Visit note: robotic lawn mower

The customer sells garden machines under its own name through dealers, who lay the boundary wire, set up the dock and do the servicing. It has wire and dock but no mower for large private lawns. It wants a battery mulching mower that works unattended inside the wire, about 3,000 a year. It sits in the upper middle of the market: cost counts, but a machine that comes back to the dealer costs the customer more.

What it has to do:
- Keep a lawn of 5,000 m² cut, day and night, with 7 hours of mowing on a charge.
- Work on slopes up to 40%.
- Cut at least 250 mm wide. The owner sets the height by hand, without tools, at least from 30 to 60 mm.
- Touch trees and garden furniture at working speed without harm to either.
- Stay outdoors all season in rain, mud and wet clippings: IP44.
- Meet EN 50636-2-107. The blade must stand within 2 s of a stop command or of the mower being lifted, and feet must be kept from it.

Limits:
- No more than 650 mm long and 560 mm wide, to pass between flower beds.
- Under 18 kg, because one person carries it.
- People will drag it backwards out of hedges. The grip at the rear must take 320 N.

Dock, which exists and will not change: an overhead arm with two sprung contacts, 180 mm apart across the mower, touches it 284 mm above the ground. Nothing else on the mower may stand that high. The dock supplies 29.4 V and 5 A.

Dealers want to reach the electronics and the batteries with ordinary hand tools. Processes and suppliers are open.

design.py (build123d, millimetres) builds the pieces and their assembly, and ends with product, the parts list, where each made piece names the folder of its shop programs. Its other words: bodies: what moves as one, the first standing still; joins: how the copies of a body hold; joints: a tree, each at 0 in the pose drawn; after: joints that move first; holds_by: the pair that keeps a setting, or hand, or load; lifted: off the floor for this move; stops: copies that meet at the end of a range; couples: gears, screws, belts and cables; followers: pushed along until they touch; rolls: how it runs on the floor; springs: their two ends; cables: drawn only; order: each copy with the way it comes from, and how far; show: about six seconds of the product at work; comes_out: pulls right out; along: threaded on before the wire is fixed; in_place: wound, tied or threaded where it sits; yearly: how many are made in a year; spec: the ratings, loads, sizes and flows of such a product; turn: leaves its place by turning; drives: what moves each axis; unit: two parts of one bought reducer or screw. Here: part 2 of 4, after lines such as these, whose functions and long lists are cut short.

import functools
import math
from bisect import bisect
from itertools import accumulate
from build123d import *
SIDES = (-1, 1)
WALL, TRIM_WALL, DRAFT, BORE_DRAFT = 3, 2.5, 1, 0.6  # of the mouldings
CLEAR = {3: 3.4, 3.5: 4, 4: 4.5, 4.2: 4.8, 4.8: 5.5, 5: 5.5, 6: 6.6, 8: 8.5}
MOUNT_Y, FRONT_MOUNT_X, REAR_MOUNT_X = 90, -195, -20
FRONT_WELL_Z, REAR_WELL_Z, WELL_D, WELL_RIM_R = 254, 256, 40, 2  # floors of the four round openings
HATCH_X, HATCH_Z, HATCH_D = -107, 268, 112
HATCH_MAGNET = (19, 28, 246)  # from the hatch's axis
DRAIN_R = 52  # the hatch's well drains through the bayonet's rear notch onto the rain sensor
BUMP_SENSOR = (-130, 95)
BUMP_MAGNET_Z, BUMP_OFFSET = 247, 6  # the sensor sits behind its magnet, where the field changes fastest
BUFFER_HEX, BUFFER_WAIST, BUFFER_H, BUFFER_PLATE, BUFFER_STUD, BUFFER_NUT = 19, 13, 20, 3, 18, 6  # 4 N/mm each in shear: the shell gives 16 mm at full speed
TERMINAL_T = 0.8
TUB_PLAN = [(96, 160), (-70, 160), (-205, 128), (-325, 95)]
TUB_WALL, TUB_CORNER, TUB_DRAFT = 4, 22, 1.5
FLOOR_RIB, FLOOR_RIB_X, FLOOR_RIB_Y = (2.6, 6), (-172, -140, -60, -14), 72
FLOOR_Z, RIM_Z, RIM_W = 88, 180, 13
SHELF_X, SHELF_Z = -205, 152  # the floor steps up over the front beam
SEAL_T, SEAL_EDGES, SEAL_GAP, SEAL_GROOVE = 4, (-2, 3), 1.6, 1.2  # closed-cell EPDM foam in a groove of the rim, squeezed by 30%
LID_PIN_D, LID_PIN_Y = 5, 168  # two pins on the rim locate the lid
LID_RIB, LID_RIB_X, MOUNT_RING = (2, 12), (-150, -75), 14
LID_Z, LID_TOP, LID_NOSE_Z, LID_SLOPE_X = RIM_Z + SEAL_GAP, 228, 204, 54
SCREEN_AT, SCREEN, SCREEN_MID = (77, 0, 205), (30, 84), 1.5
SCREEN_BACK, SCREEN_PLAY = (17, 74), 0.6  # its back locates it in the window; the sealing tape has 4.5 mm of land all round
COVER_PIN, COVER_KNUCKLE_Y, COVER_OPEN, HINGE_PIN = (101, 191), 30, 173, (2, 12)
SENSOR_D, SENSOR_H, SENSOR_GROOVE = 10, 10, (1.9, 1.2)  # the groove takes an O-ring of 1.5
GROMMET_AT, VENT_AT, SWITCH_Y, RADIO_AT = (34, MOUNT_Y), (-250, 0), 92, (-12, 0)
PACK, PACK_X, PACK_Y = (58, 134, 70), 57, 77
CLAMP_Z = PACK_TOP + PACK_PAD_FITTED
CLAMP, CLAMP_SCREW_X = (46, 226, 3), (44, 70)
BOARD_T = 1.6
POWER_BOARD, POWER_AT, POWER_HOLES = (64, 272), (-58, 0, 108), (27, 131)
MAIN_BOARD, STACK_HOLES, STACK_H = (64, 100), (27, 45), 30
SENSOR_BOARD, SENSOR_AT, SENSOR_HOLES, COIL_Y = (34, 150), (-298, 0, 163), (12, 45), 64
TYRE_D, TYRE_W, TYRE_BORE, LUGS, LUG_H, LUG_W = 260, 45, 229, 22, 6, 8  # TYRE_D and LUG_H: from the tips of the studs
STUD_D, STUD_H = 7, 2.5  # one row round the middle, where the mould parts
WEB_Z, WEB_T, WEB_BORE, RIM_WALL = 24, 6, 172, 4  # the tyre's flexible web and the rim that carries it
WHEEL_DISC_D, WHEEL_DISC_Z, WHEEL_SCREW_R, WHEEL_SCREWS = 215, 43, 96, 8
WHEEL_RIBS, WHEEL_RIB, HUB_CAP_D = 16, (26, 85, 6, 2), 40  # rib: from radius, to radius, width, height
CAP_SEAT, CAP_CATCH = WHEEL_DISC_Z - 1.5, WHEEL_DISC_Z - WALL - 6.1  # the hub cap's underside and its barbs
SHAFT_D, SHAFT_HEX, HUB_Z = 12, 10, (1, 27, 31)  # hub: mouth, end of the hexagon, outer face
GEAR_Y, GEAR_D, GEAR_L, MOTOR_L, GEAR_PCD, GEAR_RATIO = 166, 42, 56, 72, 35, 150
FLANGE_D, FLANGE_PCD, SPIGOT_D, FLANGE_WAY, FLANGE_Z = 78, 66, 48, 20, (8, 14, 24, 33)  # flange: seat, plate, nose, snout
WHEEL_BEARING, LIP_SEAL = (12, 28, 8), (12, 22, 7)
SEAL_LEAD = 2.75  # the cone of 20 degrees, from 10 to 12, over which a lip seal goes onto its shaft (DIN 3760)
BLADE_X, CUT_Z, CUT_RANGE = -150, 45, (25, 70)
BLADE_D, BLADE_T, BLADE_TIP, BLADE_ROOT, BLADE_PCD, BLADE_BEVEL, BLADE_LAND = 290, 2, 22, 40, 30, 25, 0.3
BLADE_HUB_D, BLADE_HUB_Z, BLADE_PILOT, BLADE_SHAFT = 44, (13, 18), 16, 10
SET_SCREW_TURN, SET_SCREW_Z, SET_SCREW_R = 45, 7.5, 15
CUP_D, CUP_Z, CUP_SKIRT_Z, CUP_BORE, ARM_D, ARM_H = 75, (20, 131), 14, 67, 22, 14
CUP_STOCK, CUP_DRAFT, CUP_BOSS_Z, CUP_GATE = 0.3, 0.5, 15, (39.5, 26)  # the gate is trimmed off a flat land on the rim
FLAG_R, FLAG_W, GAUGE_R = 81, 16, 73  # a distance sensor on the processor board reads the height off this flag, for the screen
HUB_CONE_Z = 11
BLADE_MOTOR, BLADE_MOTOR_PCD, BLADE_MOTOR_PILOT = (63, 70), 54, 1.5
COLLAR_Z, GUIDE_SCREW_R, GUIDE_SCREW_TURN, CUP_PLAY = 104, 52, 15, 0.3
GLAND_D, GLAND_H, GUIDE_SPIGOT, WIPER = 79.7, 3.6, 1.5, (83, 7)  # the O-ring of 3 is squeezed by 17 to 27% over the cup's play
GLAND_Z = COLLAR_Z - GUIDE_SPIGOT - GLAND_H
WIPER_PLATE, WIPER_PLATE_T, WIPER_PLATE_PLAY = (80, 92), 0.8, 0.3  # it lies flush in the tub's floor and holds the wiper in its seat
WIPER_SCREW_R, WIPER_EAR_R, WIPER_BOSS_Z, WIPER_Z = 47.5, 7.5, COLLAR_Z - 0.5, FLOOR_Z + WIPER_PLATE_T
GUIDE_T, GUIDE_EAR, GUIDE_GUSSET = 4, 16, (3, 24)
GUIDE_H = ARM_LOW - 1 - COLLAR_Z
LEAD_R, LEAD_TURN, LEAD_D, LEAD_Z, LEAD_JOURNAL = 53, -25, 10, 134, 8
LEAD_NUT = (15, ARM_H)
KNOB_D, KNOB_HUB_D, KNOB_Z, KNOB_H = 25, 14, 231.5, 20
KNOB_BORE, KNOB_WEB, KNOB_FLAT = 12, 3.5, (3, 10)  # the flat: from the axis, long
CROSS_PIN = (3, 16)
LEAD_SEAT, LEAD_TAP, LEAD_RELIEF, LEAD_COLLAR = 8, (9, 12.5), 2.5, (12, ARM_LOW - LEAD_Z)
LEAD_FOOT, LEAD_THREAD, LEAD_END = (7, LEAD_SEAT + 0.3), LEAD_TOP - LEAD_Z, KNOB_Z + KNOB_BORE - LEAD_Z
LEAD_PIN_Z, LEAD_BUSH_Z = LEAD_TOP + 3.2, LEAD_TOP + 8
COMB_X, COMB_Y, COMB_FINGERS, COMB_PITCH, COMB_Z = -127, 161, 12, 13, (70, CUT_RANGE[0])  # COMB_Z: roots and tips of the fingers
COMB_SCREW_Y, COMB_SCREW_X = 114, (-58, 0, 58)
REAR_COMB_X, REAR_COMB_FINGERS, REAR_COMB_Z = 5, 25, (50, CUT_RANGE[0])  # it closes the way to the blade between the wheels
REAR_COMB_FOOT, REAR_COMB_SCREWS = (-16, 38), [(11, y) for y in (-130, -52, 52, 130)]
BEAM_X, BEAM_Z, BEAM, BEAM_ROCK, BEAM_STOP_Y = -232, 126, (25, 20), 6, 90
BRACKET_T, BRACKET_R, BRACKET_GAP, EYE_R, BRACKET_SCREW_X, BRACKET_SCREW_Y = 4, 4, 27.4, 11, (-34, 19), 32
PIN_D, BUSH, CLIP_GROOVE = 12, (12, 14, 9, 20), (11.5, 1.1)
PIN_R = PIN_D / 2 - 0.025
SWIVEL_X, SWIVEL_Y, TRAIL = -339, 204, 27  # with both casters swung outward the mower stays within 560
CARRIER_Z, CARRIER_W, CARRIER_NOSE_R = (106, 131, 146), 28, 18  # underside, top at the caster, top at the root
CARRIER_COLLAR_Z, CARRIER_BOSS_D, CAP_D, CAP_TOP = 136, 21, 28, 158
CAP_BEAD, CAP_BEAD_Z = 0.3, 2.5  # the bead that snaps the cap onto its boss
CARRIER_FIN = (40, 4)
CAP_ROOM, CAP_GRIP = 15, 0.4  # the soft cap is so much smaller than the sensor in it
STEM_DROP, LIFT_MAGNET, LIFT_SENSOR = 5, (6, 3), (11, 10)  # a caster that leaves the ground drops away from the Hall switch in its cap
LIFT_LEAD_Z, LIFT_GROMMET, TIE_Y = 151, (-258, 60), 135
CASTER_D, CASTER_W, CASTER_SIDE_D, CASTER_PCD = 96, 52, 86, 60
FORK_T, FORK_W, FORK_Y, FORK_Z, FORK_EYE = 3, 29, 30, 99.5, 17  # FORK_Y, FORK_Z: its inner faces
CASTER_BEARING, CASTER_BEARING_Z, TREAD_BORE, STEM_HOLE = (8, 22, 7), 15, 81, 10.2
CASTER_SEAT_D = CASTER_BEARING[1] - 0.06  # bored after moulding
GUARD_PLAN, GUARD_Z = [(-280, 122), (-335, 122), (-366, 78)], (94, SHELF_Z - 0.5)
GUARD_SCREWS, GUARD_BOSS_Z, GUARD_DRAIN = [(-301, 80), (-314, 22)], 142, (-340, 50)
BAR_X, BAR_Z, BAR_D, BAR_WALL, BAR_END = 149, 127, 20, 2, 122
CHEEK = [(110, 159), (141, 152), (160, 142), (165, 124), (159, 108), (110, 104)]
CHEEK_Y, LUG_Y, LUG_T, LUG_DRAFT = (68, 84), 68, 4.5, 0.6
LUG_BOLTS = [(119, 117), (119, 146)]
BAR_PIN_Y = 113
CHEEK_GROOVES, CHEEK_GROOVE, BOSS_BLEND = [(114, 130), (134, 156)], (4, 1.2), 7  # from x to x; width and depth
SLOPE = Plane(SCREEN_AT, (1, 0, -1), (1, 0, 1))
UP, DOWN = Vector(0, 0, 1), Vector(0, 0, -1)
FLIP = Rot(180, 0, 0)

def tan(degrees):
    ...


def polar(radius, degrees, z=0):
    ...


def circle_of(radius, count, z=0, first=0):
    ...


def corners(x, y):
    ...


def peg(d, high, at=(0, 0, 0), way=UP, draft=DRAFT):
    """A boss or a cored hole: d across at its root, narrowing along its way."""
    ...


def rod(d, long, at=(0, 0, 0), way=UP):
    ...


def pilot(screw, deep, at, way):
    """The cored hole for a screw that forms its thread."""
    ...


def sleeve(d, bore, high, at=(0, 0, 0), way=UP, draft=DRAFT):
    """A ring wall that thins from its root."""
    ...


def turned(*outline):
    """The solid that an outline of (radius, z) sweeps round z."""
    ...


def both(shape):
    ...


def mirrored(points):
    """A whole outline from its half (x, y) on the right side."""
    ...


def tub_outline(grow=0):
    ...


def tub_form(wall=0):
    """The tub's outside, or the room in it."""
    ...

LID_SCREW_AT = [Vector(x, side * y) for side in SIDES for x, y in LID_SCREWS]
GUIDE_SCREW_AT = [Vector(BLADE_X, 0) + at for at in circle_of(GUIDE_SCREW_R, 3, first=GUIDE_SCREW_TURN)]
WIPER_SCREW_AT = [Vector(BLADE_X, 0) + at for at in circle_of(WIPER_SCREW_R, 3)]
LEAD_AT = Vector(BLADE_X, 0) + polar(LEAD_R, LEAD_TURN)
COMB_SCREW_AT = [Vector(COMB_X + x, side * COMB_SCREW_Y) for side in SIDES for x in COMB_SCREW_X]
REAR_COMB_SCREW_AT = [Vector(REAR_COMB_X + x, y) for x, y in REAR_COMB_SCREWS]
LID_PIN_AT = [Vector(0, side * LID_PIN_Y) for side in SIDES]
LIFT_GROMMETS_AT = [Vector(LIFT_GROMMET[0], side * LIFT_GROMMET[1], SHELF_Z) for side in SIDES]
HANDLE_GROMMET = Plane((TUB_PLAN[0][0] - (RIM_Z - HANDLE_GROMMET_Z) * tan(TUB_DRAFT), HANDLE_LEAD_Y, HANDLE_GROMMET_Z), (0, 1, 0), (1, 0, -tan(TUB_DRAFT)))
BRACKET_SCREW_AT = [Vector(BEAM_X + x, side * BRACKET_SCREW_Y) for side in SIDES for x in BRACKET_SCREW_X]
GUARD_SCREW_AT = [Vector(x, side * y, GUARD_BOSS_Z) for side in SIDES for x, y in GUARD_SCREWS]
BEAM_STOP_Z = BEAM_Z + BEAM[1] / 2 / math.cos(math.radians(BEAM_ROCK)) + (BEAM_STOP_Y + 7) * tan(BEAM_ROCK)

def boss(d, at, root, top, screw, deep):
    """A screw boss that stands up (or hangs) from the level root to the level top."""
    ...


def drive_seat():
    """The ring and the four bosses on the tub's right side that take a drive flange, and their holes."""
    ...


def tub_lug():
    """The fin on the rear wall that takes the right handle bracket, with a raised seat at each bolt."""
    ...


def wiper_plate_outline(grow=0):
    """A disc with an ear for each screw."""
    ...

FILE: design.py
def make_tub(drilled=True):
    floor, shelf = FLOOR_Z + TUB_WALL, SHELF_Z + TUB_WALL
    with BuildPart() as ribs:
        with BuildSketch(Plane.XY.offset(floor)):
            with Locations(*[(x, 0) for x in FLOOR_RIB_X]):
                Rectangle(FLOOR_RIB[0], 2 * TUB_PLAN[0][1])
            with Locations(*[(FLOOR_RIB_X[-1], side * FLOOR_RIB_Y) for side in SIDES]):
                Rectangle(-SHELF_X, FLOOR_RIB[0], align=(Align.MAX, Align.CENTER))
        extrude(amount=FLOOR_RIB[1], taper=DRAFT)
        add(tub_form(TUB_WALL / 2), mode=Mode.INTERSECT)
    with BuildPart() as tub:
        add(tub_form())
        for grow, z in ((-1, RIM_Z - 4), (RIM_W, RIM_Z - WALL), (RIM_W, RIM_Z)):
            with BuildSketch(Plane.XY.offset(z)):
                add(tub_outline(grow))
        loft(ruled=True)
        for solid in [*drive_seat()[0], tub_lug()]:
            add(both(solid))
        add([peg(9, 17, at + UP * (RIM_Z - 1), DOWN) for at in LID_SCREW_AT])
        add([peg(9, SEAL_GAP, at + UP * RIM_Z) for at in LID_SCREW_AT] + [peg(LID_PIN_D, SEAL_GAP + WALL, at + UP * RIM_Z) for at in LID_PIN_AT])
        add([peg(LID_PIN_D - 0.2, 1.5, at + UP * (LID_Z + WALL), UP, 30) for at in LID_PIN_AT])
        with BuildSketch(Plane.XY.offset(RIM_Z)):
            add(tub_outline(SEAL_EDGES[1] + 0.2))
            add(tub_outline(SEAL_EDGES[0] - 0.2), mode=Mode.SUBTRACT)
        extrude(amount=-SEAL_GROOVE, mode=Mode.SUBTRACT)
        add([sleeve(14, 8, SHELF_Z - BEAM_STOP_Z, (BEAM_X, side * (BEAM_STOP_Y + 0.1), SHELF_Z), DOWN) for side in SIDES])
        add([boss(9, at, SHELF_Z, at.Z, 4.2, 11) for at in GUARD_SCREW_AT])
        add(tub_form(TUB_WALL), mode=Mode.SUBTRACT)
        add(ribs.part)
        # the collar round the motor cup, and the bosses of wiper plate, guide, combs, bracket and boards
        add([peg(WIPER[0] + 2 * TUB_WALL, WIPER[1] - 1, (BLADE_X, 0, floor)), peg(GLAND_D + 2 * TUB_WALL, COLLAR_Z - floor, (BLADE_X, 0, floor))])
        add([peg(GLAND_D + 0.05, GLAND_H + GUIDE_SPIGOT, (BLADE_X, 0, COLLAR_Z), DOWN, BORE_DRAFT), peg(WIPER[0] + 0.05, WIPER[1], (BLADE_X, 0, WIPER_Z), UP, BORE_DRAFT)], mode=Mode.SUBTRACT)
        add(peg(CUP_D + CUP_PLAY, COLLAR_Z - FLOOR_Z, (BLADE_X, 0, GLAND_Z), DOWN, -DRAFT), mode=Mode.SUBTRACT)
        with BuildSketch(Plane((BLADE_X, 0, FLOOR_Z))):
            add(wiper_plate_outline(WIPER_PLATE_PLAY))
        extrude(amount=WIPER_PLATE_T, taper=DRAFT, mode=Mode.SUBTRACT)
        add([peg(9, WIPER_BOSS_Z - floor, at + UP * floor) for at in WIPER_SCREW_AT])
        add([pilot(4.2, 13, at + UP * WIPER_Z, UP) for at in WIPER_SCREW_AT], mode=Mode.SUBTRACT)
        add([boss(9, at, floor, COLLAR_Z, 4.2, 11) for at in GUIDE_SCREW_AT])
        add([peg(9, 13, at + UP * floor) for at in COMB_SCREW_AT + REAR_COMB_SCREW_AT] + [peg(10, 16, at + UP * shelf) for at in BRACKET_SCREW_AT])
        add([boss(7, Vector(POWER_AT) + at, floor, POWER_AT[2], 3, POWER_AT[2] - floor) for at in corners(*POWER_HOLES)])
        add([peg(8.4, POWER_AT[2] - floor, (at.X, at.Y, floor)).cut(rod(4, 7, at, DOWN), peg(3.4, POWER_AT[2] - floor, at, DOWN)) for at in (Vector(POWER_AT) + at for at in corners(*STACK_HOLES))])
        add([boss(7, Vector(SENSOR_AT) + at, shelf, SENSOR_AT[2], 3, 8.5) for at in corners(*SENSOR_HOLES)])
        # the packs' cradle: ribs on all sides, and two cored pillars between the packs
        for side in SIDES:
            with BuildSketch(Plane.XY.offset(floor)):
                with Locations((PACK_X - PACK[0] / 2 - 1.5, side * PACK_Y)):
                    Rectangle(2.4, 90)
                with Locations(*[(PACK_X + PACK[0] / 2 + 3.3, side * PACK_Y + end * 40) for end in SIDES]):
                    Rectangle(6, 2.4)
                with Locations(*[(PACK_X, side * PACK_Y + end * (PACK[1] / 2 + 1.5)) for end in SIDES]):
                    Rectangle(12, 2.4)
            extrude(amount=12, taper=DRAFT)
        add([boss(10, Vector(x, 0), floor, CLAMP_Z, 4.2, 15) for x in CLAMP_SCREW_X])
        add([peg(7.4, CLAMP_Z - FLOOR_Z - 18, (x, 0, FLOOR_Z)) for x in CLAMP_SCREW_X], mode=Mode.SUBTRACT)
        add([pilot(4.2, 14.5, at + UP * FLOOR_Z, UP) for at in COMB_SCREW_AT + REAR_COMB_SCREW_AT] + [pilot(4.8, 17.5, at + UP * SHELF_Z, UP) for at in BRACKET_SCREW_AT], mode=Mode.SUBTRACT)
        add([pilot(4.2, 17, at + UP * LID_Z, DOWN) for at in LID_SCREW_AT], mode=Mode.SUBTRACT)
        for opening in drive_seat()[1]:
            add(both(opening), mode=Mode.SUBTRACT)
        add([peg(6.05, TUB_WALL, at) for at in LIFT_GROMMETS_AT], mode=Mode.SUBTRACT)
        if drilled:
            add(rod(6, TUB_WALL + 2, HANDLE_GROMMET.origin + HANDLE_GROMMET.z_dir, -HANDLE_GROMMET.z_dir), mode=Mode.SUBTRACT)
    return tub.part


def guard_form(wall=0):
    """The nose guard's outside, or the room in it."""
    low, top = GUARD_Z
    with BuildPart() as form:
        with BuildSketch(Plane.XY.offset(top)) as outline:
            Polygon(*mirrored(GUARD_PLAN), align=None)
            fillet(outline.vertices(), 16)
            if wall:
                offset(amount=-wall)
        extrude(amount=-(top - low - wall), taper=TUB_DRAFT)
        fillet(form.faces().sort_by(Axis.Z)[0].edges(), 8 - wall)
    return form.part


def make_nose_guard():
    """It shields the beam's pivot and the tub's nose from clippings. The blade is guarded by the bumper and the three combs."""
    low, high = GUARD_Z[0], GUARD_BOSS_Z - GUARD_Z[0]
    with BuildPart() as guard:
        add(guard_form())
        add(guard_form(WALL), mode=Mode.SUBTRACT)
        add([peg(17.4, high - WALL, (at.X, at.Y, low + WALL)) for at in GUARD_SCREW_AT])
        add([peg(12.4, high - WALL, (at.X, at.Y, low)) for at in GUARD_SCREW_AT], mode=Mode.SUBTRACT)
        add([rod(CLEAR[4.2], WALL, at, DOWN) for at in GUARD_SCREW_AT] + both(rod(8, WALL, (*GUARD_DRAIN, low))), mode=Mode.SUBTRACT)
    return guard.part


def make_lid_seal():
    with BuildPart() as seal:
        with BuildSketch():
            add(tub_outline(SEAL_EDGES[1]))
            add(tub_outline(SEAL_EDGES[0]), mode=Mode.SUBTRACT)
        extrude(amount=SEAL_T)
    return seal.part


def lid_form(wall=0):
    """The lid's dome, or the room under it."""
    with BuildPart() as profile:
        with BuildSketch(Plane.XZ):
            Polygon((-340, 100), (-340, LID_NOSE_Z), (-275, LID_TOP), (LID_SLOPE_X, LID_TOP), (LID_SLOPE_X + LID_TOP - 100, 100), align=None)
            if wall:
                offset(amount=-wall, kind=Kind.INTERSECTION)
        extrude(amount=200, both=True)
    with BuildPart() as form:
        with BuildSketch(Plane.XY.offset(LID_Z)):
            add(tub_outline(1 - wall))
        extrude(amount=LID_TOP - LID_Z + 5, taper=9)
        add(profile.part, mode=Mode.INTERSECT)
    return form.part


MOUNT_AT = [Vector(x, side * MOUNT_Y, z) for x, z in ((FRONT_MOUNT_X, FRONT_WELL_Z - WALL - BUFFER_H), (REAR_MOUNT_X, REAR_WELL_Z - WALL - TERMINAL_T - BUFFER_H)) for side in SIDES]
SENSOR_AT_LID = [Vector(HATCH_X, 0, LID_TOP), *[Vector(BUMP_SENSOR[0] + BUMP_OFFSET, side * BUMP_SENSOR[1], LID_TOP) for side in SIDES], Vector(*VENT_AT, LID_TOP),
                 Vector(HATCH_X + DRAIN_R, 0, LID_TOP), Vector(HATCH_X + HATCH_MAGNET[0], HATCH_MAGNET[1], LID_TOP)]
GROMMETS_AT = [Vector(GROMMET_AT[0], side * GROMMET_AT[1], LID_TOP) for side in SIDES]
RADIO_SCREW_AT = [Vector(RADIO_AT[0], RADIO_AT[1] + side * 36, LID_TOP - WALL - 8) for side in SIDES]


def screen_window():
    """It is drawn straight up, through a wall that slopes at 45 degrees."""
    long, wide = (size + SCREEN_PLAY for size in SCREEN_BACK)
    with BuildPart() as window:
        with BuildSketch(Plane(SLOPE.from_local_coords((SCREEN_MID, 0)) - UP * 14)):
            Rectangle((long + WALL) / math.sqrt(2) + 28 * tan(DRAFT), wide + 28 * tan(DRAFT))
        extrude(amount=28, taper=DRAFT)
    return window.part


def cover_pin_holes():
    return [rod(HINGE_PIN[0], 5, (COVER_PIN[0], side * (COVER_KNUCKLE_Y + 8.8), COVER_PIN[1]), (0, -side, 0)) for side in SIDES]


def make_lid(drilled=True):
    with BuildPart() as ribs:
        with BuildSketch(Plane.XY.offset(LID_TOP - WALL)):
            with Locations(*[(x, 0) for x in LID_RIB_X]):
                Rectangle(LID_RIB[0], 2 * TUB_PLAN[0][1])
        extrude(amount=-LID_RIB[1], taper=DRAFT)
        add(lid_form(WALL / 2), mode=Mode.INTERSECT)
    with BuildPart() as lid:
        add(lid_form())
        with BuildSketch(Plane.XY.offset(LID_Z)):
            add(tub_outline(RIM_W))
        extrude(amount=WALL)
        add([peg(24, at.Z - LID_TOP, (at.X, at.Y, LID_TOP), UP, 2) for at in MOUNT_AT])
        add(peg(17, KNOB_Z - 0.5 - LID_TOP, LEAD_AT + UP * LID_TOP))
        for side in SIDES:  # lugs of the display cover
            with BuildSketch(Plane((COVER_PIN[0], side * (COVER_KNUCKLE_Y + 6.3), LID_Z + WALL))):
                Rectangle(8.4, 4)
            extrude(amount=COVER_PIN[1] + 4 - LID_Z - WALL, taper=DRAFT)
        add(lid_form(WALL), mode=Mode.SUBTRACT)
        add(ribs.part)
        add([sleeve(MOUNT_RING + 2 * SENSOR_GROOVE[0], MOUNT_RING, SENSOR_GROOVE[1], at, DOWN, 0) for at in MOUNT_AT], mode=Mode.SUBTRACT)
        add([peg(18, at.Z - LID_TOP, (at.X, at.Y, LID_TOP - WALL), UP, 2) for at in MOUNT_AT], mode=Mode.SUBTRACT)
        add(peg(15, LID_TOP - WALL - LEAD_BUSH_Z, LEAD_AT + UP * (LID_TOP - WALL), DOWN))
        add([boss(7, at, LID_TOP - WALL, at.Z, 3, 8.5) for at in RADIO_SCREW_AT])
        add([peg(LEAD_JOURNAL + 0.7, KNOB_Z - LEAD_BUSH_Z, LEAD_AT + UP * LEAD_BUSH_Z, UP, BORE_DRAFT), rod(LEAD_JOURNAL + 3.2, 2.4, LEAD_AT + UP * (KNOB_Z - 0.5), DOWN)], mode=Mode.SUBTRACT)
        add([rod(CLEAR[4.2], WALL, at + UP * LID_Z) for at in LID_SCREW_AT] + [rod(CLEAR[6], WALL, at, DOWN) for at in MOUNT_AT], mode=Mode.SUBTRACT)
        add([rod(SENSOR_D + 0.3, WALL, at, DOWN) for at in SENSOR_AT_LID] + [rod(6, WALL, at, DOWN) for at in GROMMETS_AT], mode=Mode.SUBTRACT)
        add([screen_window(), *cover_pin_holes()], mode=Mode.SUBTRACT)
        add([rod(LID_PIN_D + 0.1, WALL, LID_PIN_AT[0] + UP * LID_Z)], mode=Mode.SUBTRACT)
        with BuildSketch(Plane(LID_PIN_AT[1] + UP * LID_Z)):
            SlotCenterToCenter(1.4, LID_PIN_D + 0.1, rotation=90)
        extrude(amount=WALL, mode=Mode.SUBTRACT)
        if drilled:
            add(rod(SENSOR_D + 0.3, WALL, SLOPE.from_local_coords((0, SWITCH_Y)), -SLOPE.z_dir), mode=Mode.SUBTRACT)
    return lid.part


COVER_HINGE = SLOPE.to_local_coords(Vector(COVER_PIN[0], 0, COVER_PIN[1]))


def make_display_cover(drilled=True):
    """Its origin lies on the lid's slope, x down the slope."""
    with BuildPart() as cover:
        with BuildSketch(Plane((SCREEN_MID, 0, 0))):
            RectangleRounded(SCREEN[0] + 7, SCREEN[1] + 10, 4)
        extrude(amount=COVER_HINGE.Z, taper=2)
        with BuildSketch(Plane((SCREEN_MID, 0, 0))):
            RectangleRounded(SCREEN[0] + 3, SCREEN[1] + 6, 2)
        extrude(amount=COVER_HINGE.Z - 2, taper=2, mode=Mode.SUBTRACT)
        with BuildSketch(Plane((SCREEN[0] / 2 + 4, 0, 0))):  # the lower wall stands clear, so that rain runs out
            Rectangle(8, SCREEN[1] + 1)
        extrude(amount=3.5, taper=2, mode=Mode.SUBTRACT)
        for side in SIDES:
            with Locations((SCREEN[0] / 2 + 4, side * COVER_KNUCKLE_Y, COVER_HINGE.Z)):
                Box(COVER_HINGE.X - SCREEN[0] / 2 - 4, 8, 2.4, align=(Align.MIN, Align.CENTER, Align.MAX))
            add(rod(6, 8, COVER_HINGE + Vector(0, side * COVER_KNUCKLE_Y - 4), (0, 1, 0)))
            if drilled:
                add(rod(HINGE_PIN[0] + 0.2, 8, COVER_HINGE + Vector(0, side * COVER_KNUCKLE_Y - 4), (0, 1, 0)), mode=Mode.SUBTRACT)
    return cover.part


def make_battery_clamp():
    with BuildPart() as clamp:
        with BuildSketch():
            RectangleRounded(*CLAMP[:2], 8)
            with Locations(*[(x - PACK_X, 0) for x in CLAMP_SCREW_X]):
                Circle(CLEAR[4.2] / 2, mode=Mode.SUBTRACT)
        extrude(amount=CLAMP[2])
    return clamp.part


def board(size, holes):
    with BuildPart() as bare:
        with BuildSketch():
            RectangleRounded(*size, 2)
            with Locations(*holes):
                Circle(1.6, mode=Mode.SUBTRACT)
        extrude(amount=BOARD_T)
    return bare.part


def make_power_board():
    return board(POWER_BOARD, corners(*POWER_HOLES) + corners(*STACK_HOLES))


def make_processor_board():
    return board(MAIN_BOARD, corners(*STACK_HOLES))


def make_sensor_board():
    return board(SENSOR_BOARD, corners(*SENSOR_HOLES))


# ---------------------------------------------------------------- rear drives and wheels; z points out of the mower

def flange_outlines():
    """Spigot and bearing seat from the gearbox's side, snout and seal seat from the wheel's side."""
    (seat, plate, nose, snout), r, spigot, bearing, seal = FLANGE_Z, FLANGE_D / 2, SPIGOT_D / 2, WHEEL_BEARING[1] / 2 - 0.01, LIP_SEAL[1] / 2  # the bearing's seat is N7
    floor, lip, way = nose - 2, snout - LIP_SEAL[2] - 0.5, FLANGE_WAY / 2
    return ([(spigot - 1, 0), (spigot, 1), (spigot, seat), (r - 0.5, seat), (r, seat + 0.5), (r, plate - 0.5)], [(bearing + 0.5, 0), (bearing, 0.5), (bearing, floor), (way, floor), (way, lip)],
            [(seal + 2, snout), (seal + 2.5, snout - 0.5), (seal + 2.5, nose), (spigot - 2, nose), (spigot - 1.5, nose - 0.5), (spigot - 1.5, plate), (r - 0.5, plate), (r, plate - 0.5)],
            [(seal + 0.5, snout), (seal, snout - 0.5), (seal, lip), (way, lip)])


def make_drive_flange():
    (_, plate, nose, _), (spigot, bearing_seat, snout, seal_seat) = FLANGE_Z, flange_outlines()
    with BuildPart() as flange:
        add(turned(*spigot, *snout[-2::-1], *seal_seat, *bearing_seat[-2::-1]))
        add([rod(CLEAR[4], nose, at) for at in circle_of(GEAR_PCD / 2, 4)] + [rod(CLEAR[4.8], plate, at) for at in circle_of(FLANGE_PCD / 2, 4, first=45)], mode=Mode.SUBTRACT)
    return flange.part


def make_tyre():
    r, crown, lip, pitch = TYRE_D / 2, TYRE_D / 2 - STUD_H, TYRE_BORE / 2, 360 / LUGS
    with BuildPart() as pocket:  # between two lugs
        with BuildSketch(Plane.YZ.offset(r - LUG_H - 5)) as outline:
            wide = math.pi * TYRE_D / LUGS - LUG_W
            Polygon((-wide / 2, -1), (wide / 2, -1), (wide / 2 - 2, 18), (-wide / 2 + 2, 18), align=None)
            fillet(outline.vertices().group_by(Axis.Y)[-1], 8)
        extrude(amount=15)
        add(rod(TYRE_D - 2 * LUG_H, 30, (0, 0, -5)), mode=Mode.SUBTRACT)
    with BuildPart() as tyre:
        add(turned((WEB_BORE / 2, WEB_Z), (lip - 3, WEB_Z), (lip + 0.5, WEB_Z - 4), (lip + 2, 0), (crown, 0), (crown, TYRE_W), (lip + 1, TYRE_W), (lip, TYRE_W - 2), (lip - 1, WEB_Z + WEB_T + 3),
                   (lip - 4, WEB_Z + WEB_T), (WEB_BORE / 2, WEB_Z + WEB_T)))
        add([Rot(0, 0, pitch * (k + 0.25)) * pocket.part for k in range(LUGS)], mode=Mode.SUBTRACT)
        add([Pos(0, 0, TYRE_W) * Rot(0, 0, pitch * (k + 0.75)) * Rot(180, 0, 0) * pocket.part for k in range(LUGS)], mode=Mode.SUBTRACT)
        add([peg(STUD_D, STUD_H + 0.5, at, (at.X, at.Y, 0), 30) for at in circle_of(crown - 0.5, 2 * LUGS, TYRE_W / 2, pitch / 4)])
        add([rod(9.4, WEB_T, at) for at in circle_of(WHEEL_SCREW_R, WHEEL_SCREWS, WEB_Z)], mode=Mode.SUBTRACT)
    return tyre.part


def make_wheel_rim():
    under, (mouth, hex_end, face) = WEB_Z - RIM_WALL, HUB_Z
    with BuildPart() as rim:
        with BuildSketch(Plane.XY.offset(under)):
            Circle(WHEEL_DISC_D / 2)
        extrude(amount=RIM_WALL)
        add([sleeve(WHEEL_DISC_D, WHEEL_DISC_D - 5.2, 12, (0, 0, under), DOWN), sleeve(90, 85.2, 12, (0, 0, under), DOWN), sleeve(WEB_BORE - 0.4, WEB_BORE - 5, WEB_T - 0.5, (0, 0, WEB_Z))])
        add([peg(18.6, under - mouth, (0, 0, under), DOWN), peg(18.6, face - WEB_Z, (0, 0, WEB_Z))])
        for k in range(WHEEL_SCREWS):
            with BuildSketch(Plane.XY.offset(under).rotated((0, 0, 360 / WHEEL_SCREWS * k))):
                with Locations((8, 0)):
                    Rectangle(WHEEL_DISC_D / 2 - 9.5, 2.4, align=(Align.MIN, Align.CENTER))
            extrude(amount=-11, taper=DRAFT)
        add([peg(9, 12, at, DOWN) for at in circle_of(WHEEL_SCREW_R, WHEEL_SCREWS, under)] + [peg(9, WEB_T, at) for at in circle_of(WHEEL_SCREW_R, WHEEL_SCREWS, WEB_Z)])
        add([pilot(4, 19.5, at, DOWN) for at in circle_of(WHEEL_SCREW_R, WHEEL_SCREWS, WEB_Z + WEB_T)] + [rod(CLEAR[6], face - hex_end, (0, 0, hex_end))], mode=Mode.SUBTRACT)
        with BuildSketch(Plane.XY.offset(mouth)):
            RegularPolygon(SHAFT_HEX / 2 + 0.05, 6, major_radius=False)
        extrude(amount=hex_end - mouth, mode=Mode.SUBTRACT)
        add(peg(12.4, 1.2, (0, 0, mouth), UP, 45), mode=Mode.SUBTRACT)
    return rim.part


def make_wheel_disc():
    under, (inner, outer, wide, high) = WHEEL_DISC_Z - WALL, WHEEL_RIB
    with BuildPart() as one_rib:
        with BuildSketch(Plane(((inner + outer) / 2, 0, WHEEL_DISC_Z))):
            SlotOverall(outer - inner, wide)
        extrude(amount=high, taper=25)
    with BuildPart() as disc:
        with BuildSketch(Plane.XY.offset(WEB_Z + WEB_T - 0.5)):
            Circle(WHEEL_DISC_D / 2)
        extrude(amount=WHEEL_DISC_Z - WEB_Z - WEB_T + 0.5, taper=DRAFT)
        fillet(disc.faces().sort_by(Axis.Z)[-1].edges(), 2)
        add(peg(WHEEL_DISC_D - 2 * WALL, under - WEB_Z - WEB_T + 0.5, (0, 0, WEB_Z + WEB_T - 0.5)), mode=Mode.SUBTRACT)
        with PolarLocations(0, WHEEL_RIBS):
            add(one_rib.part)
        add([peg(12, under - WEB_Z - WEB_T, at, DOWN) for at in circle_of(WHEEL_SCREW_R, WHEEL_SCREWS, under)] + [peg(HUB_CAP_D + 2, 6, (0, 0, under), DOWN)])
        add([peg(8.4, 4.5, at, DOWN) for at in circle_of(WHEEL_SCREW_R, WHEEL_SCREWS, WHEEL_DISC_Z)], mode=Mode.SUBTRACT)
        add([peg(CLEAR[4] + 0.2, 12, at) for at in circle_of(WHEEL_SCREW_R, WHEEL_SCREWS, WEB_Z + WEB_T)], mode=Mode.SUBTRACT)
        add([rod(HUB_CAP_D + 0.6, 1.5, (0, 0, WHEEL_DISC_Z), DOWN), peg(HUB_CAP_D - 4, 9, (0, 0, under - 6), UP, -DRAFT)], mode=Mode.SUBTRACT)
    return disc.part


def hub_cap_hooks(outline, wide):
    with BuildPart() as hooks:
        for k in range(3):
            with BuildSketch(Plane.XZ.rotated((0, 0, 120 * k + 45))):
                Polygon(*outline, align=None)
            extrude(amount=wide / 2, both=True)
    return hooks.part


def make_hub_cap():
    r, seat, catch = HUB_CAP_D / 2, CAP_SEAT, CAP_CATCH
    with BuildPart() as cap:
        with BuildSketch(Plane.XY.offset(seat)):
            Circle(r)
        extrude(amount=2)
        add(hub_cap_hooks([(r - 2.3, seat), (r + 1, seat), (r + 1, seat + 2), (r - 2.3, seat + 2)], 5.4), mode=Mode.SUBTRACT)  # the notches over the barbs
        add(hub_cap_hooks([(r - 3.8, seat), (r - 3.5, catch - 3), (r - 2.5, catch - 3), (r - 1.5, catch - 0.4), (r - 1.5, catch), (r - 2.2, catch), (r - 2.3, seat)], 3))
    return cap.part


# ---------------------------------------------------------------- cutting unit; z = 0 is the blade's underside, the lead screw lies on +x

def blade_edges():
    """Tip and root of the four cutting edges, which lead as the blade turns clockwise, seen from above."""
    tip = math.sqrt(BLADE_D**2 - BLADE_TIP**2) / 2
    return [[Vector(*p).rotate(Axis.Z, 90 * k) for p in ((tip, -BLADE_TIP / 2), (BLADE_ROOT, -BLADE_ROOT))] for k in range(4)]


def blade_star():
    with BuildSketch() as star:
        Polygon(*[p for tip, root in blade_edges() for p in (root, tip, tip.rotate(Axis.Z, 2 * math.degrees(math.asin(BLADE_TIP / BLADE_D))))], align=None)
        fillet([v for v in star.vertices() if v.center().length < BLADE_D / 4], 10)
        Circle(BLADE_PILOT / 2 + 0.1, mode=Mode.SUBTRACT)
        with PolarLocations(BLADE_PCD / 2, 4):
            Circle(CLEAR[5] / 2, mode=Mode.SUBTRACT)
    return star.sketch


def make_blade():
    with BuildPart() as blade:
        with BuildSketch():
            add(blade_star())
        extrude(amount=BLADE_T)
        for start, end in blade_bevels():
            way = (end - start).normalized()
            with BuildSketch(Plane(start, UP.cross(way), way)):
                Polygon((-1, BLADE_LAND - tan(BLADE_BEVEL)), (6, BLADE_LAND + 6 * tan(BLADE_BEVEL)), (-1, 5), align=None)
            extrude(amount=(end - start).length, mode=Mode.SUBTRACT)
    return blade.part


def blade_bevels():
    return [(tip + (root - tip).normalized() * 70, tip + (tip - root).normalized() * 5) for tip, root in blade_edges()]


def make_blade_hub():
    """The end screw draws it onto the shaft's cone."""
    r, (top, rim), spigot, shaft = BLADE_HUB_D / 2, BLADE_HUB_Z, BLADE_PILOT / 2, BLADE_SHAFT / 2
    with BuildPart() as hub:
        add(turned((shaft, 0), (spigot - 0.5, 0), (spigot, 0.5), (spigot, BLADE_T), (r - 0.5, BLADE_T), (r, BLADE_T + 0.5), (r, rim), (r - 2, rim), (r - 2, top), (shaft + (top - HUB_CONE_Z) / SEAL_LEAD, top), (shaft, HUB_CONE_Z)))
        add([rod(5, top, at) for at in circle_of(BLADE_PCD / 2, 4)], mode=Mode.SUBTRACT)  # M5
        add([rod(d, r, polar(start, SET_SCREW_TURN, SET_SCREW_Z), polar(1, SET_SCREW_TURN)) for d, start in ((5, 3), (CLEAR[5], SET_SCREW_R))], mode=Mode.SUBTRACT)  # M5, the set screw
    return hub.part


def cup_outlines():
    """What is turned: the outside that slides in the seals, and the one bore that takes the lip seal and the motor's pilot."""
    r, seat = CUP_D / 2, LIP_SEAL[1] / 2
    return [(r - 1, CUP_SKIRT_Z), (r, CUP_SKIRT_Z + 3), (r, CUP_Z[1] - ARM_H - 0.5)], [(seat + 0.5, CUP_BOSS_Z), (seat, CUP_BOSS_Z + 1), (seat, MOTOR_FACE)]


def make_motor_cup(machined=True):
    """A die casting: it leads the motor's heat down into the blade's draught."""
    (low, top), foot, (outside, bore) = CUP_Z, CUP_SKIRT_Z, cup_outlines()
    with BuildPart() as cup:
        add(peg(CUP_D + 2 * CUP_STOCK, top - foot, (0, 0, foot), UP, -CUP_DRAFT))
        add(peg(ARM_D, ARM_H, (LEAD_R, 0, top - ARM_H), UP, -1.5))
        with BuildSketch(Plane((CUP_D / 2 - 2, 0, top))):
            Rectangle(LEAD_R - CUP_D / 2 + 2, ARM_D - 2, align=(Align.MIN, Align.CENTER))
            RectangleRounded(FLAG_R - CUP_D / 2 + 2, FLAG_W, 3, align=(Align.MIN, Align.CENTER))
        extrude(amount=-WALL, taper=3)
        with BuildSketch(Plane((-CUP_GATE[0], 0, top))):
            Rectangle(6, CUP_GATE[1] + 2, align=(Align.MIN, Align.CENTER))
        extrude(amount=-WALL, taper=DRAFT)
        with BuildSketch(Plane((CUP_D / 2 - 2, 0, top))):
            Rectangle(LEAD_R - CUP_D / 2 + 2, 6, align=(Align.MIN, Align.CENTER))
        extrude(amount=-ARM_H, taper=3)
        add(peg(CUP_BORE, top - MOTOR_FACE, (0, 0, MOTOR_FACE), UP, -DRAFT), mode=Mode.SUBTRACT)
        add(peg(CUP_D - 6, low - foot, (0, 0, foot), UP, 5), mode=Mode.SUBTRACT)
        add(peg(30, low - CUP_BOSS_Z, (0, 0, low), DOWN, 5))
        fillet([e for e in cup.edges().filter_by(GeomType.CIRCLE) if round(e.arc_center.Z, 2) in (low, MOTOR_FACE)], 1.2)
        add([peg(LIP_SEAL[1] - 0.6, MOTOR_FACE - CUP_BOSS_Z, (0, 0, MOTOR_FACE), DOWN, 3.2), peg(LEAD_NUT[0] - 0.8, ARM_H, (LEAD_R, 0, top), DOWN, 2.6)], mode=Mode.SUBTRACT)
        if machined:
            add(turned(*outside, (CUP_D / 2 + 3, outside[-1][1]), (CUP_D / 2 + 3, foot)), mode=Mode.SUBTRACT)
            add([turned((0, CUP_BOSS_Z), *bore, (0, MOTOR_FACE)), rod(*LEAD_NUT, (LEAD_R, 0, top), DOWN)], mode=Mode.SUBTRACT)
            add([rod(CLEAR[4], MOTOR_FACE - low, at) for at in circle_of(BLADE_MOTOR_PCD / 2, 4, low, 45)], mode=Mode.SUBTRACT)
    return cup.part


def make_cup_guide():
    """z = 0 is its underside. Its spigot centres it in the O-ring's gland, its upper rim guides the cup, and its tower carries the lead screw both ways."""
    first, seat, (thick, high) = GUIDE_SCREW_TURN - LEAD_TURN, LEAD_Z - COLLAR_Z, GUIDE_GUSSET
    with BuildPart() as gussets:
        for z, end, thinner in ((GUIDE_T, GUIDE_SCREW_R + 4, 0), (GUIDE_T + high, CUP_D / 2 + 4, 2 * high * tan(DRAFT))):
            with BuildSketch(Plane((CUP_D / 2, GUIDE_EAR / 2 - thick / 2 - 0.3, z))):
                Rectangle(end - CUP_D / 2, thick - thinner, align=(Align.MIN, Align.CENTER))
        loft()
        mirror(about=Plane.XZ)
    with BuildPart() as guide:
        with BuildSketch():
            Circle(CUP_D / 2 + 6)
            with PolarLocations(GUIDE_SCREW_R - 6, 3, start_angle=first):
                RectangleRounded(24, GUIDE_EAR, 2)
            with Locations((LEAD_R - 6, 0)):
                SlotCenterToCenter(12, 19)
        extrude(amount=GUIDE_T, taper=BORE_DRAFT)
        with BuildSketch():
            with Locations((CUP_D / 2 + 5.7, 0)):
                Rectangle(8, WALL)
        extrude(amount=seat - 1, taper=BORE_DRAFT)
        add([peg(CUP_D + 8.6, GUIDE_H, draft=BORE_DRAFT), peg(17, seat, (LEAD_R, 0, 0)), peg(GLAND_D - 0.05, GUIDE_SPIGOT, way=DOWN, draft=5)])
        with PolarLocations(0, 3, start_angle=first):
            add(gussets.part)
        add([peg(CUP_D + CUP_PLAY, GUIDE_H + GUIDE_SPIGOT, (0, 0, GUIDE_H), DOWN, -BORE_DRAFT), peg(10.6, seat - LEAD_SEAT, (LEAD_R, 0, 0)), rod(LEAD_FOOT[0] + 0.3, seat, (LEAD_R, 0, 0))], mode=Mode.SUBTRACT)
        add([peg(CLEAR[4.2], GUIDE_T, at) for at in circle_of(GUIDE_SCREW_R, 3, first=first)], mode=Mode.SUBTRACT)
    return guide.part


def make_wiper_plate():
    """It bears under the wiper's steel case and leaves its lip free."""
    with BuildPart() as plate:
        with BuildSketch():
            add(wiper_plate_outline())
            Circle(WIPER_PLATE[0] / 2, mode=Mode.SUBTRACT)
            with PolarLocations(WIPER_SCREW_R, len(WIPER_SCREW_AT)):
                Circle(CLEAR[4.2] / 2, mode=Mode.SUBTRACT)
        extrude(amount=WIPER_PLATE_T)
    return plate.part


def make_lead_screw():
    """z = 0 is the underside of its collar. The nut stops on the collar below and on a pinned washer above, so the knob's force stays in the screw."""
    r, journal, foot, low, shoulder, top = LEAD_D / 2, LEAD_JOURNAL / 2, LEAD_FOOT[0] / 2, -LEAD_FOOT[1], LEAD_THREAD, LEAD_END
    (collar, high), (tapped, drilled), relief = (LEAD_COLLAR[0] / 2, LEAD_COLLAR[1]), LEAD_TAP, LEAD_COLLAR[1] + LEAD_RELIEF
    with BuildPart() as screw:
        add(turned((0, low), (foot - 0.5, low), (foot, low + 0.5), (foot, 0), (collar, 0), (collar, high), (journal, high), (journal, relief), (r, relief),
                   (r, shoulder - 0.3), (r - 0.3, shoulder), (journal, shoulder), (journal, top - 0.8), (journal - 0.5, top), (0, top)))
        with Locations(Pos(0, 0, low), Pos(0, 0, top) * FLIP):  # M4
            add(turned((0, 0), (2.2, 0), (2, 0.2), (2, tapped), (1.65, tapped), (1.65, drilled - 1), (0, drilled)), mode=Mode.SUBTRACT)
        add(rod(CROSS_PIN[0], LEAD_D, (-r, 0, LEAD_PIN_Z - LEAD_Z), (1, 0, 0)), mode=Mode.SUBTRACT)
        with Locations((KNOB_FLAT[0], 0, top)):
            Box(journal, LEAD_D, KNOB_FLAT[1], align=(Align.MIN, Align.CENTER, Align.MAX), mode=Mode.SUBTRACT)
    return screw.part

def make_height_knob():
    """It sits on the lead screw's flat under one screw, and comes off before the lid is lifted."""
    with BuildPart() as bore:
        add(peg(LEAD_JOURNAL + 0.3, KNOB_BORE, draft=BORE_DRAFT))
        with BuildSketch(Plane((KNOB_FLAT[0] + 0.05 + LEAD_D / 2, 0, KNOB_BORE))):
            Rectangle(LEAD_D, LEAD_D)
        extrude(amount=0.5 - KNOB_FLAT[1], taper=BORE_DRAFT, mode=Mode.SUBTRACT)
    with BuildPart() as knob:
        with BuildSketch():
            Circle(KNOB_D / 2)
        extrude(amount=WALL)
        with BuildSketch(Plane.XY.offset(WALL)):
            Circle(KNOB_HUB_D / 2)
            with PolarLocations(0, 2, start_angle=45, angular_range=180):
                SlotOverall(KNOB_D - 0.4, 4.2)
        extrude(amount=KNOB_H - WALL, taper=DRAFT)
        add([bore.part, peg(CLEAR[4], KNOB_H, draft=BORE_DRAFT), peg(8, KNOB_H - KNOB_BORE - KNOB_WEB, (0, 0, KNOB_H), DOWN)], mode=Mode.SUBTRACT)
    return knob.part


def make_comb():
    """z = 0 is the face that lies under the tub; the fingers hang at +y."""
    long, reach = COMB_FINGERS * COMB_PITCH, COMB_Y - COMB_SCREW_Y
    with BuildPart() as comb:
        with BuildSketch(Plane((0, reach / 2 - 3, 0))):
            RectangleRounded(long + 2, reach + 12, 2)
        extrude(amount=-WALL)
        with BuildSketch(Plane((0, reach, -WALL))):
            Rectangle(long, 4.5)
        extrude(amount=COMB_Z[0] - FLOOR_Z + WALL, taper=0.6)
        with BuildSketch(Plane((0, reach, COMB_Z[0] - FLOOR_Z))):
            with GridLocations(COMB_PITCH, 1, COMB_FINGERS, 1):
                SlotOverall(7, 4)
        extrude(amount=COMB_Z[1] - COMB_Z[0], taper=0.6)
        fillet(comb.edges().group_by(Axis.Z)[0], 1.2)
        with BuildSketch(Plane((0, reach - 13, -WALL))):
            with GridLocations(3 * COMB_PITCH, 1, 4, 1):
                Rectangle(2, 24)
        extrude(amount=-6, taper=DRAFT)
        add([rod(CLEAR[4.2], WALL, (x, 0, 0), DOWN) for x in COMB_SCREW_X], mode=Mode.SUBTRACT)
    return comb.part


def make_rear_comb():
    """z = 0 is the face that lies under the tub; the fingers hang at x = 0, braced from behind."""
    long, (front, rear), (roots, tips) = REAR_COMB_FINGERS * COMB_PITCH, REAR_COMB_FOOT, REAR_COMB_Z
    with BuildPart() as brace:
        for z, reach, thick in ((-WALL, rear - 2, 2.6), (roots - FLOOR_Z + 2, 2.5, 1.8)):
            with BuildSketch(Plane.XY.offset(z)):
                Rectangle(reach, thick, align=(Align.MIN, Align.CENTER))
        loft()
    with BuildPart() as comb:
        with BuildSketch(Plane(((front + rear) / 2, 0, 0))):
            RectangleRounded(rear - front, long + 2, 2)
        extrude(amount=-WALL)
        with BuildSketch(Plane.XY.offset(-WALL)):
            Rectangle(5.2, long)
        extrude(amount=roots - FLOOR_Z + WALL, taper=0.6)
        with BuildSketch(Plane.XY.offset(roots - FLOOR_Z)):
            with GridLocations(1, COMB_PITCH, 1, REAR_COMB_FINGERS):
                SlotOverall(8, 4.4, rotation=90)
        extrude(amount=tips - roots, taper=0.6)
        fillet(comb.edges().group_by(Axis.Z)[0], 1.4)
        with GridLocations(1, 2 * COMB_PITCH, 1, REAR_COMB_FINGERS // 2):
            add(brace.part)
        add([rod(CLEAR[4.2], WALL, at, DOWN) for at in REAR_COMB_SCREWS], mode=Mode.SUBTRACT)
    return comb.part


# ---------------------------------------------------------------- front beam and casters

BEAM_HALF = SWIVEL_Y + CARRIER_W / 2


def make_front_beam():
    """Bright drawn flat bar, whose weight keeps the nose on its casters uphill."""
    with BuildPart() as beam:
        Box(BEAM[0], 2 * BEAM_HALF, BEAM[1])
        add([rod(BUSH[1], BEAM[0], (-BEAM[0] / 2, 0, 0), (1, 0, 0)), *[rod(CLEAR[6], BEAM[1], (0, side * SWIVEL_Y, -BEAM[1] / 2)) for side in SIDES]], mode=Mode.SUBTRACT)
    return beam.part


def bracket_plate():
    """What stays flat, with the reliefs beside the lugs."""
    front, rear = BRACKET_SCREW_X
    with BuildSketch() as plate:
        with Locations(((front + rear) / 2, 0)):
            RectangleRounded(rear - front + 15, 2 * BRACKET_SCREW_Y + 18, 5)
        with Locations(*[(side * (BRACKET_GAP / 2 - BRACKET_R + 18), 0) for side in SIDES]):
            Rectangle(38, 2 * (EYE_R + BRACKET_T), mode=Mode.SUBTRACT)
        with Locations(*[(x, side * BRACKET_SCREW_Y) for x in BRACKET_SCREW_X for side in SIDES]):
            Circle(CLEAR[4.8] / 2, mode=Mode.SUBTRACT)
    return plate.sketch


def make_pivot_bracket():
    """A plate with two lugs bent down; z = 0 is its upper face."""
    half, drop, t, r = BRACKET_GAP / 2, SHELF_Z - BEAM_Z, BRACKET_T, BRACKET_R
    with BuildPart() as lug:
        with BuildSketch(Plane.XZ):
            with BuildLine():
                FilletPolyline((half - r - 1, 0), (half + t, 0), (half + t, -drop - EYE_R), radius=r + t)
                FilletPolyline((half - r - 1, -t), (half, -t), (half, -drop - EYE_R), radius=r)
                Line((half - r - 1, 0), (half - r - 1, -t))
                Line((half + t, -drop - EYE_R), (half, -drop - EYE_R))
            make_face()
        extrude(amount=EYE_R, both=True)
        fillet(lug.edges().filter_by(Axis.X).group_by(Axis.Z)[0], EYE_R - 1)
        add(rod(CLEAR[6], 30, (0, 0, -drop), (1, 0, 0)), mode=Mode.SUBTRACT)
    with BuildPart() as bracket:
        with BuildSketch():
            add(bracket_plate())
        extrude(amount=-t)
        add([lug.part, lug.part.mirror(Plane.YZ)])
    return bracket.part


def pin_end(groove, end):
    """The outline of a pin from its circlip's groove (DIN 471) to its tip."""
    r, wide = CLIP_GROOVE[0] / 2, CLIP_GROOVE[1]
    return [(PIN_R, groove), (r, groove), (r, groove + wide), (PIN_R, groove + wide), (PIN_R, end - 0.5), (PIN_R - 0.5, end), (0, end)]


def make_pivot_sleeve():
    """The beam rocks on it; a bolt clamps it between the bracket's lugs."""
    bore, long = CLEAR[6] / 2, BRACKET_GAP
    with BuildPart() as journal:
        add(turned((bore, 0), (PIN_R - 0.5, 0), (PIN_R, 0.5), (PIN_R, long - 0.5), (PIN_R - 0.5, long), (bore, long)))
    return journal.part


def cap_bead(play=0):
    """The bead in a caster cap; with play, its groove."""
    r, crest = CARRIER_BOSS_D / 2 + 0.5, CARRIER_BOSS_D / 2 - CAP_BEAD - play
    return turned((r, CAP_BEAD_Z - 2.2), (crest, CAP_BEAD_Z), (r, CAP_BEAD_Z + 1.5))


def make_caster_carrier():
    """Its origin lies on the swivel's axis, level with the lawn."""
    (low, mid, top), root, half = CARRIER_Z, BEAM_X - SWIVEL_X, CARRIER_W / 2
    with BuildPart() as plan:
        with BuildSketch():
            Circle(CARRIER_NOSE_R)
            Rectangle(root + 20, CARRIER_W, align=(Align.MIN, Align.CENTER))
        extrude(amount=200)
    truss = [[(14, low + 3), (30.5, low + 3), (17, mid - 3), (14, mid - 3)], [(33.5, low + 3.5), (48, mid - 3), (20, mid - 3)], [(36.5, low + 3), (69.5, low + 3), (55, mid + 2)],
             [(72.5, low + 3.5), (88, top - 3), (66, top - 3), (58, mid + 3)], [(75.5, low + 3), (root - 16, low + 3), (root - 16, top - 10), (87.8, top - 10)],
             [(-20, low + 3), (-1.2, low + 3), (-1.2, mid - 3), (-20, mid - 3)], [(1.2, low + 3), (11.5, low + 3), (11.5, mid - 3), (1.2, mid - 3)]]
    with BuildPart() as pockets:
        for outline in truss:
            with BuildSketch(Plane.XZ.offset(CARRIER_NOSE_R)) as pocket:
                Polygon(*outline, align=None)
                fillet(pocket.vertices(), 0.8)
            extrude(amount=CARRIER_NOSE_R - WALL / 2, dir=(0, 1, 0), taper=0.6)
        with BuildSketch(Plane.XZ.offset(CARRIER_NOSE_R)):
            with Locations((root, low + 5)):
                Rectangle(26, 4)
            with Locations((root - 2, top - 5)):
                Rectangle(30, 4)
        extrude(amount=CARRIER_NOSE_R - WALL / 2, dir=(0, 1, 0), taper=0.6)
        add([rod(CARRIER_BOSS_D, 60, (0, 0, low)), rod(12, 60, (root, 0, low))], mode=Mode.SUBTRACT)
    with BuildPart() as side:
        with BuildSketch(Plane.XZ):
            Polygon((-CARRIER_NOSE_R - 1, low + 0.3), (root + 16, low + 0.3), (root + 16, top - 0.3), (64, top - 0.3), (51, mid), (-CARRIER_NOSE_R - 1, mid), align=None)
        extrude(amount=CARRIER_NOSE_R + 1, taper=0.6)
        add(plan.part, mode=Mode.INTERSECT)
        add(pockets.part, mode=Mode.SUBTRACT)
        with BuildSketch(Plane.XZ):
            with Locations((root, BEAM_Z)):
                Rectangle(BEAM[0] + 0.1, BEAM[1] + 0.1)
        extrude(amount=half, taper=-BORE_DRAFT, mode=Mode.SUBTRACT)
    with BuildPart() as carrier:
        add(both(side.part))
        with BuildSketch(Plane.XZ):  # the fin behind the cap
            Polygon((CAP_D / 2 + 1, mid - 1), (CAP_D / 2 + CARRIER_FIN[0], mid - 1), (CAP_D / 2 + CARRIER_FIN[0], mid + 0.5), (CAP_D / 2 + 1, mid + CARRIER_FIN[1]), align=None)
        extrude(amount=WALL / 2, both=True)
        add([rod(CARRIER_BOSS_D, CARRIER_COLLAR_Z - low, (0, 0, low)), rod(12, 1, (root, 0, low)), rod(12, 1, (root, 0, top), DOWN)])
        add([rod(BUSH[1], BUSH[2], (0, 0, low)), rod(BUSH[1], BUSH[2], (0, 0, CARRIER_COLLAR_Z), DOWN), rod(13, 40, (0, 0, low)), rod(CLEAR[6], top - low, (root, 0, low))], mode=Mode.SUBTRACT)
        add(Pos(0, 0, mid) * cap_bead(0.1), mode=Mode.SUBTRACT)
    return carrier.part


def make_caster_cap():
    """A dust cap whose turret grips the lift sensor; z = 0 is its rim."""
    high = CAP_TOP - CARRIER_Z[1]
    with BuildPart() as cap:
        add([peg(CAP_D, CAP_ROOM + 2), peg(LIFT_SENSOR[0] + 4, high - CAP_ROOM - 2, (0, 0, CAP_ROOM + 2))])
        fillet(cap.faces().sort_by(Axis.Z)[-1].edges(), 1.5)
        add([peg(CARRIER_BOSS_D + 0.4, CAP_ROOM), cap_pocket(), cap_lead_hole()], mode=Mode.SUBTRACT)
        add(cap_bead())
    return cap.part


def cap_pocket():
    return peg(LIFT_SENSOR[0] - CAP_GRIP, LIFT_SENSOR[1], (0, 0, CAP_ROOM))


def cap_lead_hole():
    return rod(3.2, CAP_D / 2, (0, 0, LIFT_LEAD_Z - CARRIER_Z[1]), (1, 0, 0))


STEM_COLLAR_D, STEM_COLLAR, STEM_GROOVE = 18, CARRIER_Z[0] - 1 - FORK_Z, CARRIER_COLLAR_Z + 1 + STEM_DROP - FORK_Z
STEM_TOP = STEM_GROOVE + 3


def make_caster_stem():
    """z = 0 is its lower end, flush with the underside of the caster arm."""
    spigot, collar = STEM_HOLE / 2 - 0.1, STEM_COLLAR_D / 2
    with BuildPart() as stem:
        add(turned((0, 0), (spigot - 0.5, 0), (spigot, 0.5), (spigot, FORK_T), (collar, FORK_T), (collar, STEM_COLLAR), (PIN_R, STEM_COLLAR), *pin_end(STEM_GROOVE, STEM_TOP)))
        add(rod(LIFT_MAGNET[0] + 0.1, LIFT_MAGNET[1], (0, 0, STEM_TOP), DOWN), mode=Mode.SUBTRACT)
    return stem.part


def fork_side():
    """The curved leg of a caster arm (x, z), from the end of its bend down to the axle's eye."""
    half, top, eye = FORK_W / 2, FORK_Z - BRACKET_R, Vector(TRAIL, CASTER_D / 2)
    with BuildSketch() as leg:
        with BuildLine():
            front = FilletPolyline((-half, top), (-half, 74), eye + polar(FORK_EYE, 178), radius=22)
            rear = FilletPolyline((half, top), (half, 80), eye + polar(FORK_EYE, 52), radius=14)
            ThreePointArc(eye + polar(FORK_EYE, 178), eye + polar(FORK_EYE, 300), eye + polar(FORK_EYE, 52))
            Line((-half, top), (half, top))
        make_face()
        with Locations(eye):
            Circle(CLEAR[8] / 2, mode=Mode.SUBTRACT)
    return leg.sketch


@functools.cache
def make_right_caster_arm():
    """Its origin lies on the swivel's axis, level with the lawn."""
    t, r = FORK_T, BRACKET_R
    with BuildPart() as arm:
        with BuildSketch(Plane.XY.offset(FORK_Z)):
            Circle(FORK_W / 2)
            Rectangle(FORK_W, FORK_Y - r, align=(Align.CENTER, Align.MIN))
            Circle(STEM_HOLE / 2, mode=Mode.SUBTRACT)
        extrude(amount=t)
        with BuildSketch(Plane.YZ):
            with Locations((FORK_Y - r, FORK_Z - r)):
                Circle(r + t)
                Circle(r, mode=Mode.SUBTRACT)
                Rectangle(r + t, r + t, align=Align.MIN, mode=Mode.INTERSECT)
        extrude(amount=FORK_W / 2, both=True)
        with BuildSketch(Plane.XZ.offset(-FORK_Y)):
            add(fork_side())
        extrude(amount=t, dir=(0, 1, 0))
    return arm.part


def make_left_caster_arm():
    with BuildPart() as arm:
        add(make_right_caster_arm().mirror(Plane.XZ))
    return arm.part


def caster_half(bored):
    """z = 0 is the wheel's middle plane."""
    face, under = CASTER_W / 2, CASTER_W / 2 - WALL
    with BuildPart() as half:
        with BuildSketch(Plane.XY.offset(under)):
            Circle(CASTER_SIDE_D / 2)
        extrude(amount=WALL)
        fillet(half.faces().sort_by(Axis.Z)[-1].edges(), 1)
        add([sleeve(TREAD_BORE, TREAD_BORE - 5.4, under, (0, 0, under), DOWN, BORE_DRAFT), peg(28, under - CASTER_BEARING_Z + WALL, (0, 0, under), DOWN), peg(24, under, (0, 0, under), DOWN, BORE_DRAFT)])
        add([peg(9, under, at, DOWN) for at in circle_of(CASTER_PCD / 2, 4, under)])
        add([rod(CASTER_SEAT_D if bored else CASTER_SEAT_D - 0.5, CASTER_BEARING[2], (0, 0, CASTER_BEARING_Z)), peg(CASTER_BEARING[1] + 0.8, 4, (0, 0, face), DOWN, 4), peg(18.4, CASTER_BEARING_Z)], mode=Mode.SUBTRACT)
    return half.part


def make_outer_caster_half(bored=True):
    with BuildPart() as half:
        add(caster_half(bored))
        for at in circle_of(CASTER_PCD / 2, 4):
            add([peg(CLEAR[3.5] + 0.5, CASTER_W / 2, at, UP, BORE_DRAFT), peg(7.2, 1.7, at + UP * CASTER_W / 2, DOWN, 45)], mode=Mode.SUBTRACT)
    return half.part


def make_inner_caster_half(bored=True):
    with BuildPart() as half:
        add(caster_half(bored))
        add([pilot(3.5, CASTER_W / 2 - WALL, at, UP) for at in circle_of(CASTER_PCD / 2, 4)], mode=Mode.SUBTRACT)
    return half.part


def make_caster_tread():
    """It is stretched over the wheel's halves."""
    half, edge, bore = CASTER_W / 2 - WALL, CASTER_SIDE_D / 2 + 1.5, TREAD_BORE / 2 - 1
    with BuildPart() as tread:
        with BuildSketch(Plane.XZ):
            with BuildLine():
                ThreePointArc((edge, -half), (CASTER_D / 2, 0), (edge, half))
                Polyline((edge, half), (bore, half), (bore - half * tan(BORE_DRAFT), 0), (bore, -half), (edge, -half))
            make_face()
        revolve(axis=Axis.Z)
    return tread.part


# ---------------------------------------------------------------- rear frame

def cheek_outline():
    with BuildSketch() as cheek:
        Polygon(*CHEEK, align=None)
        fillet([v for v in cheek.vertices() if v.X > CHEEK[0][0]], 9)
    return cheek.sketch


def handle_cheek(thick):
    with BuildPart() as cheek:
        with BuildSketch(Plane.XZ.offset(-CHEEK_Y[0])):
            add(cheek_outline())
        extrude(amount=thick, dir=(0, 1, 0), taper=DRAFT)
    return cheek.part


def cheek_core(deep):
    """What lies that deep under a cheek's rim."""
    with BuildPart() as core:
        with BuildSketch(Plane.XZ.offset(-CHEEK_Y[0])):
            add(cheek_outline())
            offset(amount=-deep)
        extrude(amount=CHEEK_Y[1] - CHEEK_Y[0], dir=(0, 1, 0))
    return core.part


def cheek_grooves():
    """The two sunk strips in a bracket's top edge."""
    wide, deep = CHEEK_GROOVE
    with BuildPart() as grooves:
        with BuildSketch(Plane.XY.offset(CHEEK[0][1] + 2)):
            for start, end in CHEEK_GROOVES:
                with Locations(((start + end) / 2, sum(CHEEK_Y) / 2)):
                    Rectangle(end - start, wide + 0.4)
        extrude(amount=BAR_Z - CHEEK[0][1], taper=DRAFT)
        add(cheek_core(deep), mode=Mode.SUBTRACT)
    return grooves.solids()


def bracket_boss():
    """The sleeve round the bar, which flares into the cheek."""
    long = BAR_END - CHEEK_Y[1]
    with BuildPart() as flared:
        with BuildSketch(Plane.XZ):
            with BuildLine():
                blend = RadiusArc((13.7 + BOSS_BLEND, 0), (13.7, BOSS_BLEND), BOSS_BLEND)
                Polyline(blend @ 1, (13.1, long), (0, long), (0, 0), blend @ 0)
            make_face()
        revolve(axis=Axis.Z)
    return (Plane((BAR_X, CHEEK_Y[1], BAR_Z), z_dir=(0, 1, 0)) * flared.part) & handle_cheek(BAR_END - CHEEK_Y[0])


@functools.cache
def make_right_handle_bracket(drilled=True):
    (inner, outer), out = CHEEK_Y, Vector(0, 1, 0)
    bar = Vector(BAR_X, outer, BAR_Z)
    with BuildPart() as bracket:
        add(handle_cheek(outer - inner))
        with BuildSketch(Plane.XZ.offset(-inner)):
            add(cheek_outline())
            offset(amount=-WALL)
            with Locations((CHEEK[0][0], (CHEEK[0][1] + CHEEK[-1][1]) / 2 - 0.5)):
                Rectangle(12, CHEEK[0][1] - CHEEK[-1][1] - 8.5)
        extrude(amount=outer - inner - WALL, dir=out, taper=DRAFT, mode=Mode.SUBTRACT)
        add([peg(11, outer - WALL - LUG_Y, (x, outer - WALL, z), -out) for x, z in LUG_BOLTS])
        add(bracket_boss())
        add(cheek_grooves(), mode=Mode.SUBTRACT)
        add(peg(BAR_D + 0.2, BAR_END - outer + WALL, bar + out * (BAR_END - outer), -out, -BORE_DRAFT), mode=Mode.SUBTRACT)
        add([peg(CLEAR[5], outer - LUG_Y, (x, outer, z), -out, -BORE_DRAFT) for x, z in LUG_BOLTS], mode=Mode.SUBTRACT)
        if drilled:
            add(rod(4, 40, (BAR_X, BAR_PIN_Y, BAR_Z - 20)), mode=Mode.SUBTRACT)
    return bracket.part


def make_left_handle_bracket(drilled=True):
    with BuildPart() as bracket:
        add(make_right_handle_bracket(drilled).mirror(Plane.XZ))
    return bracket.part
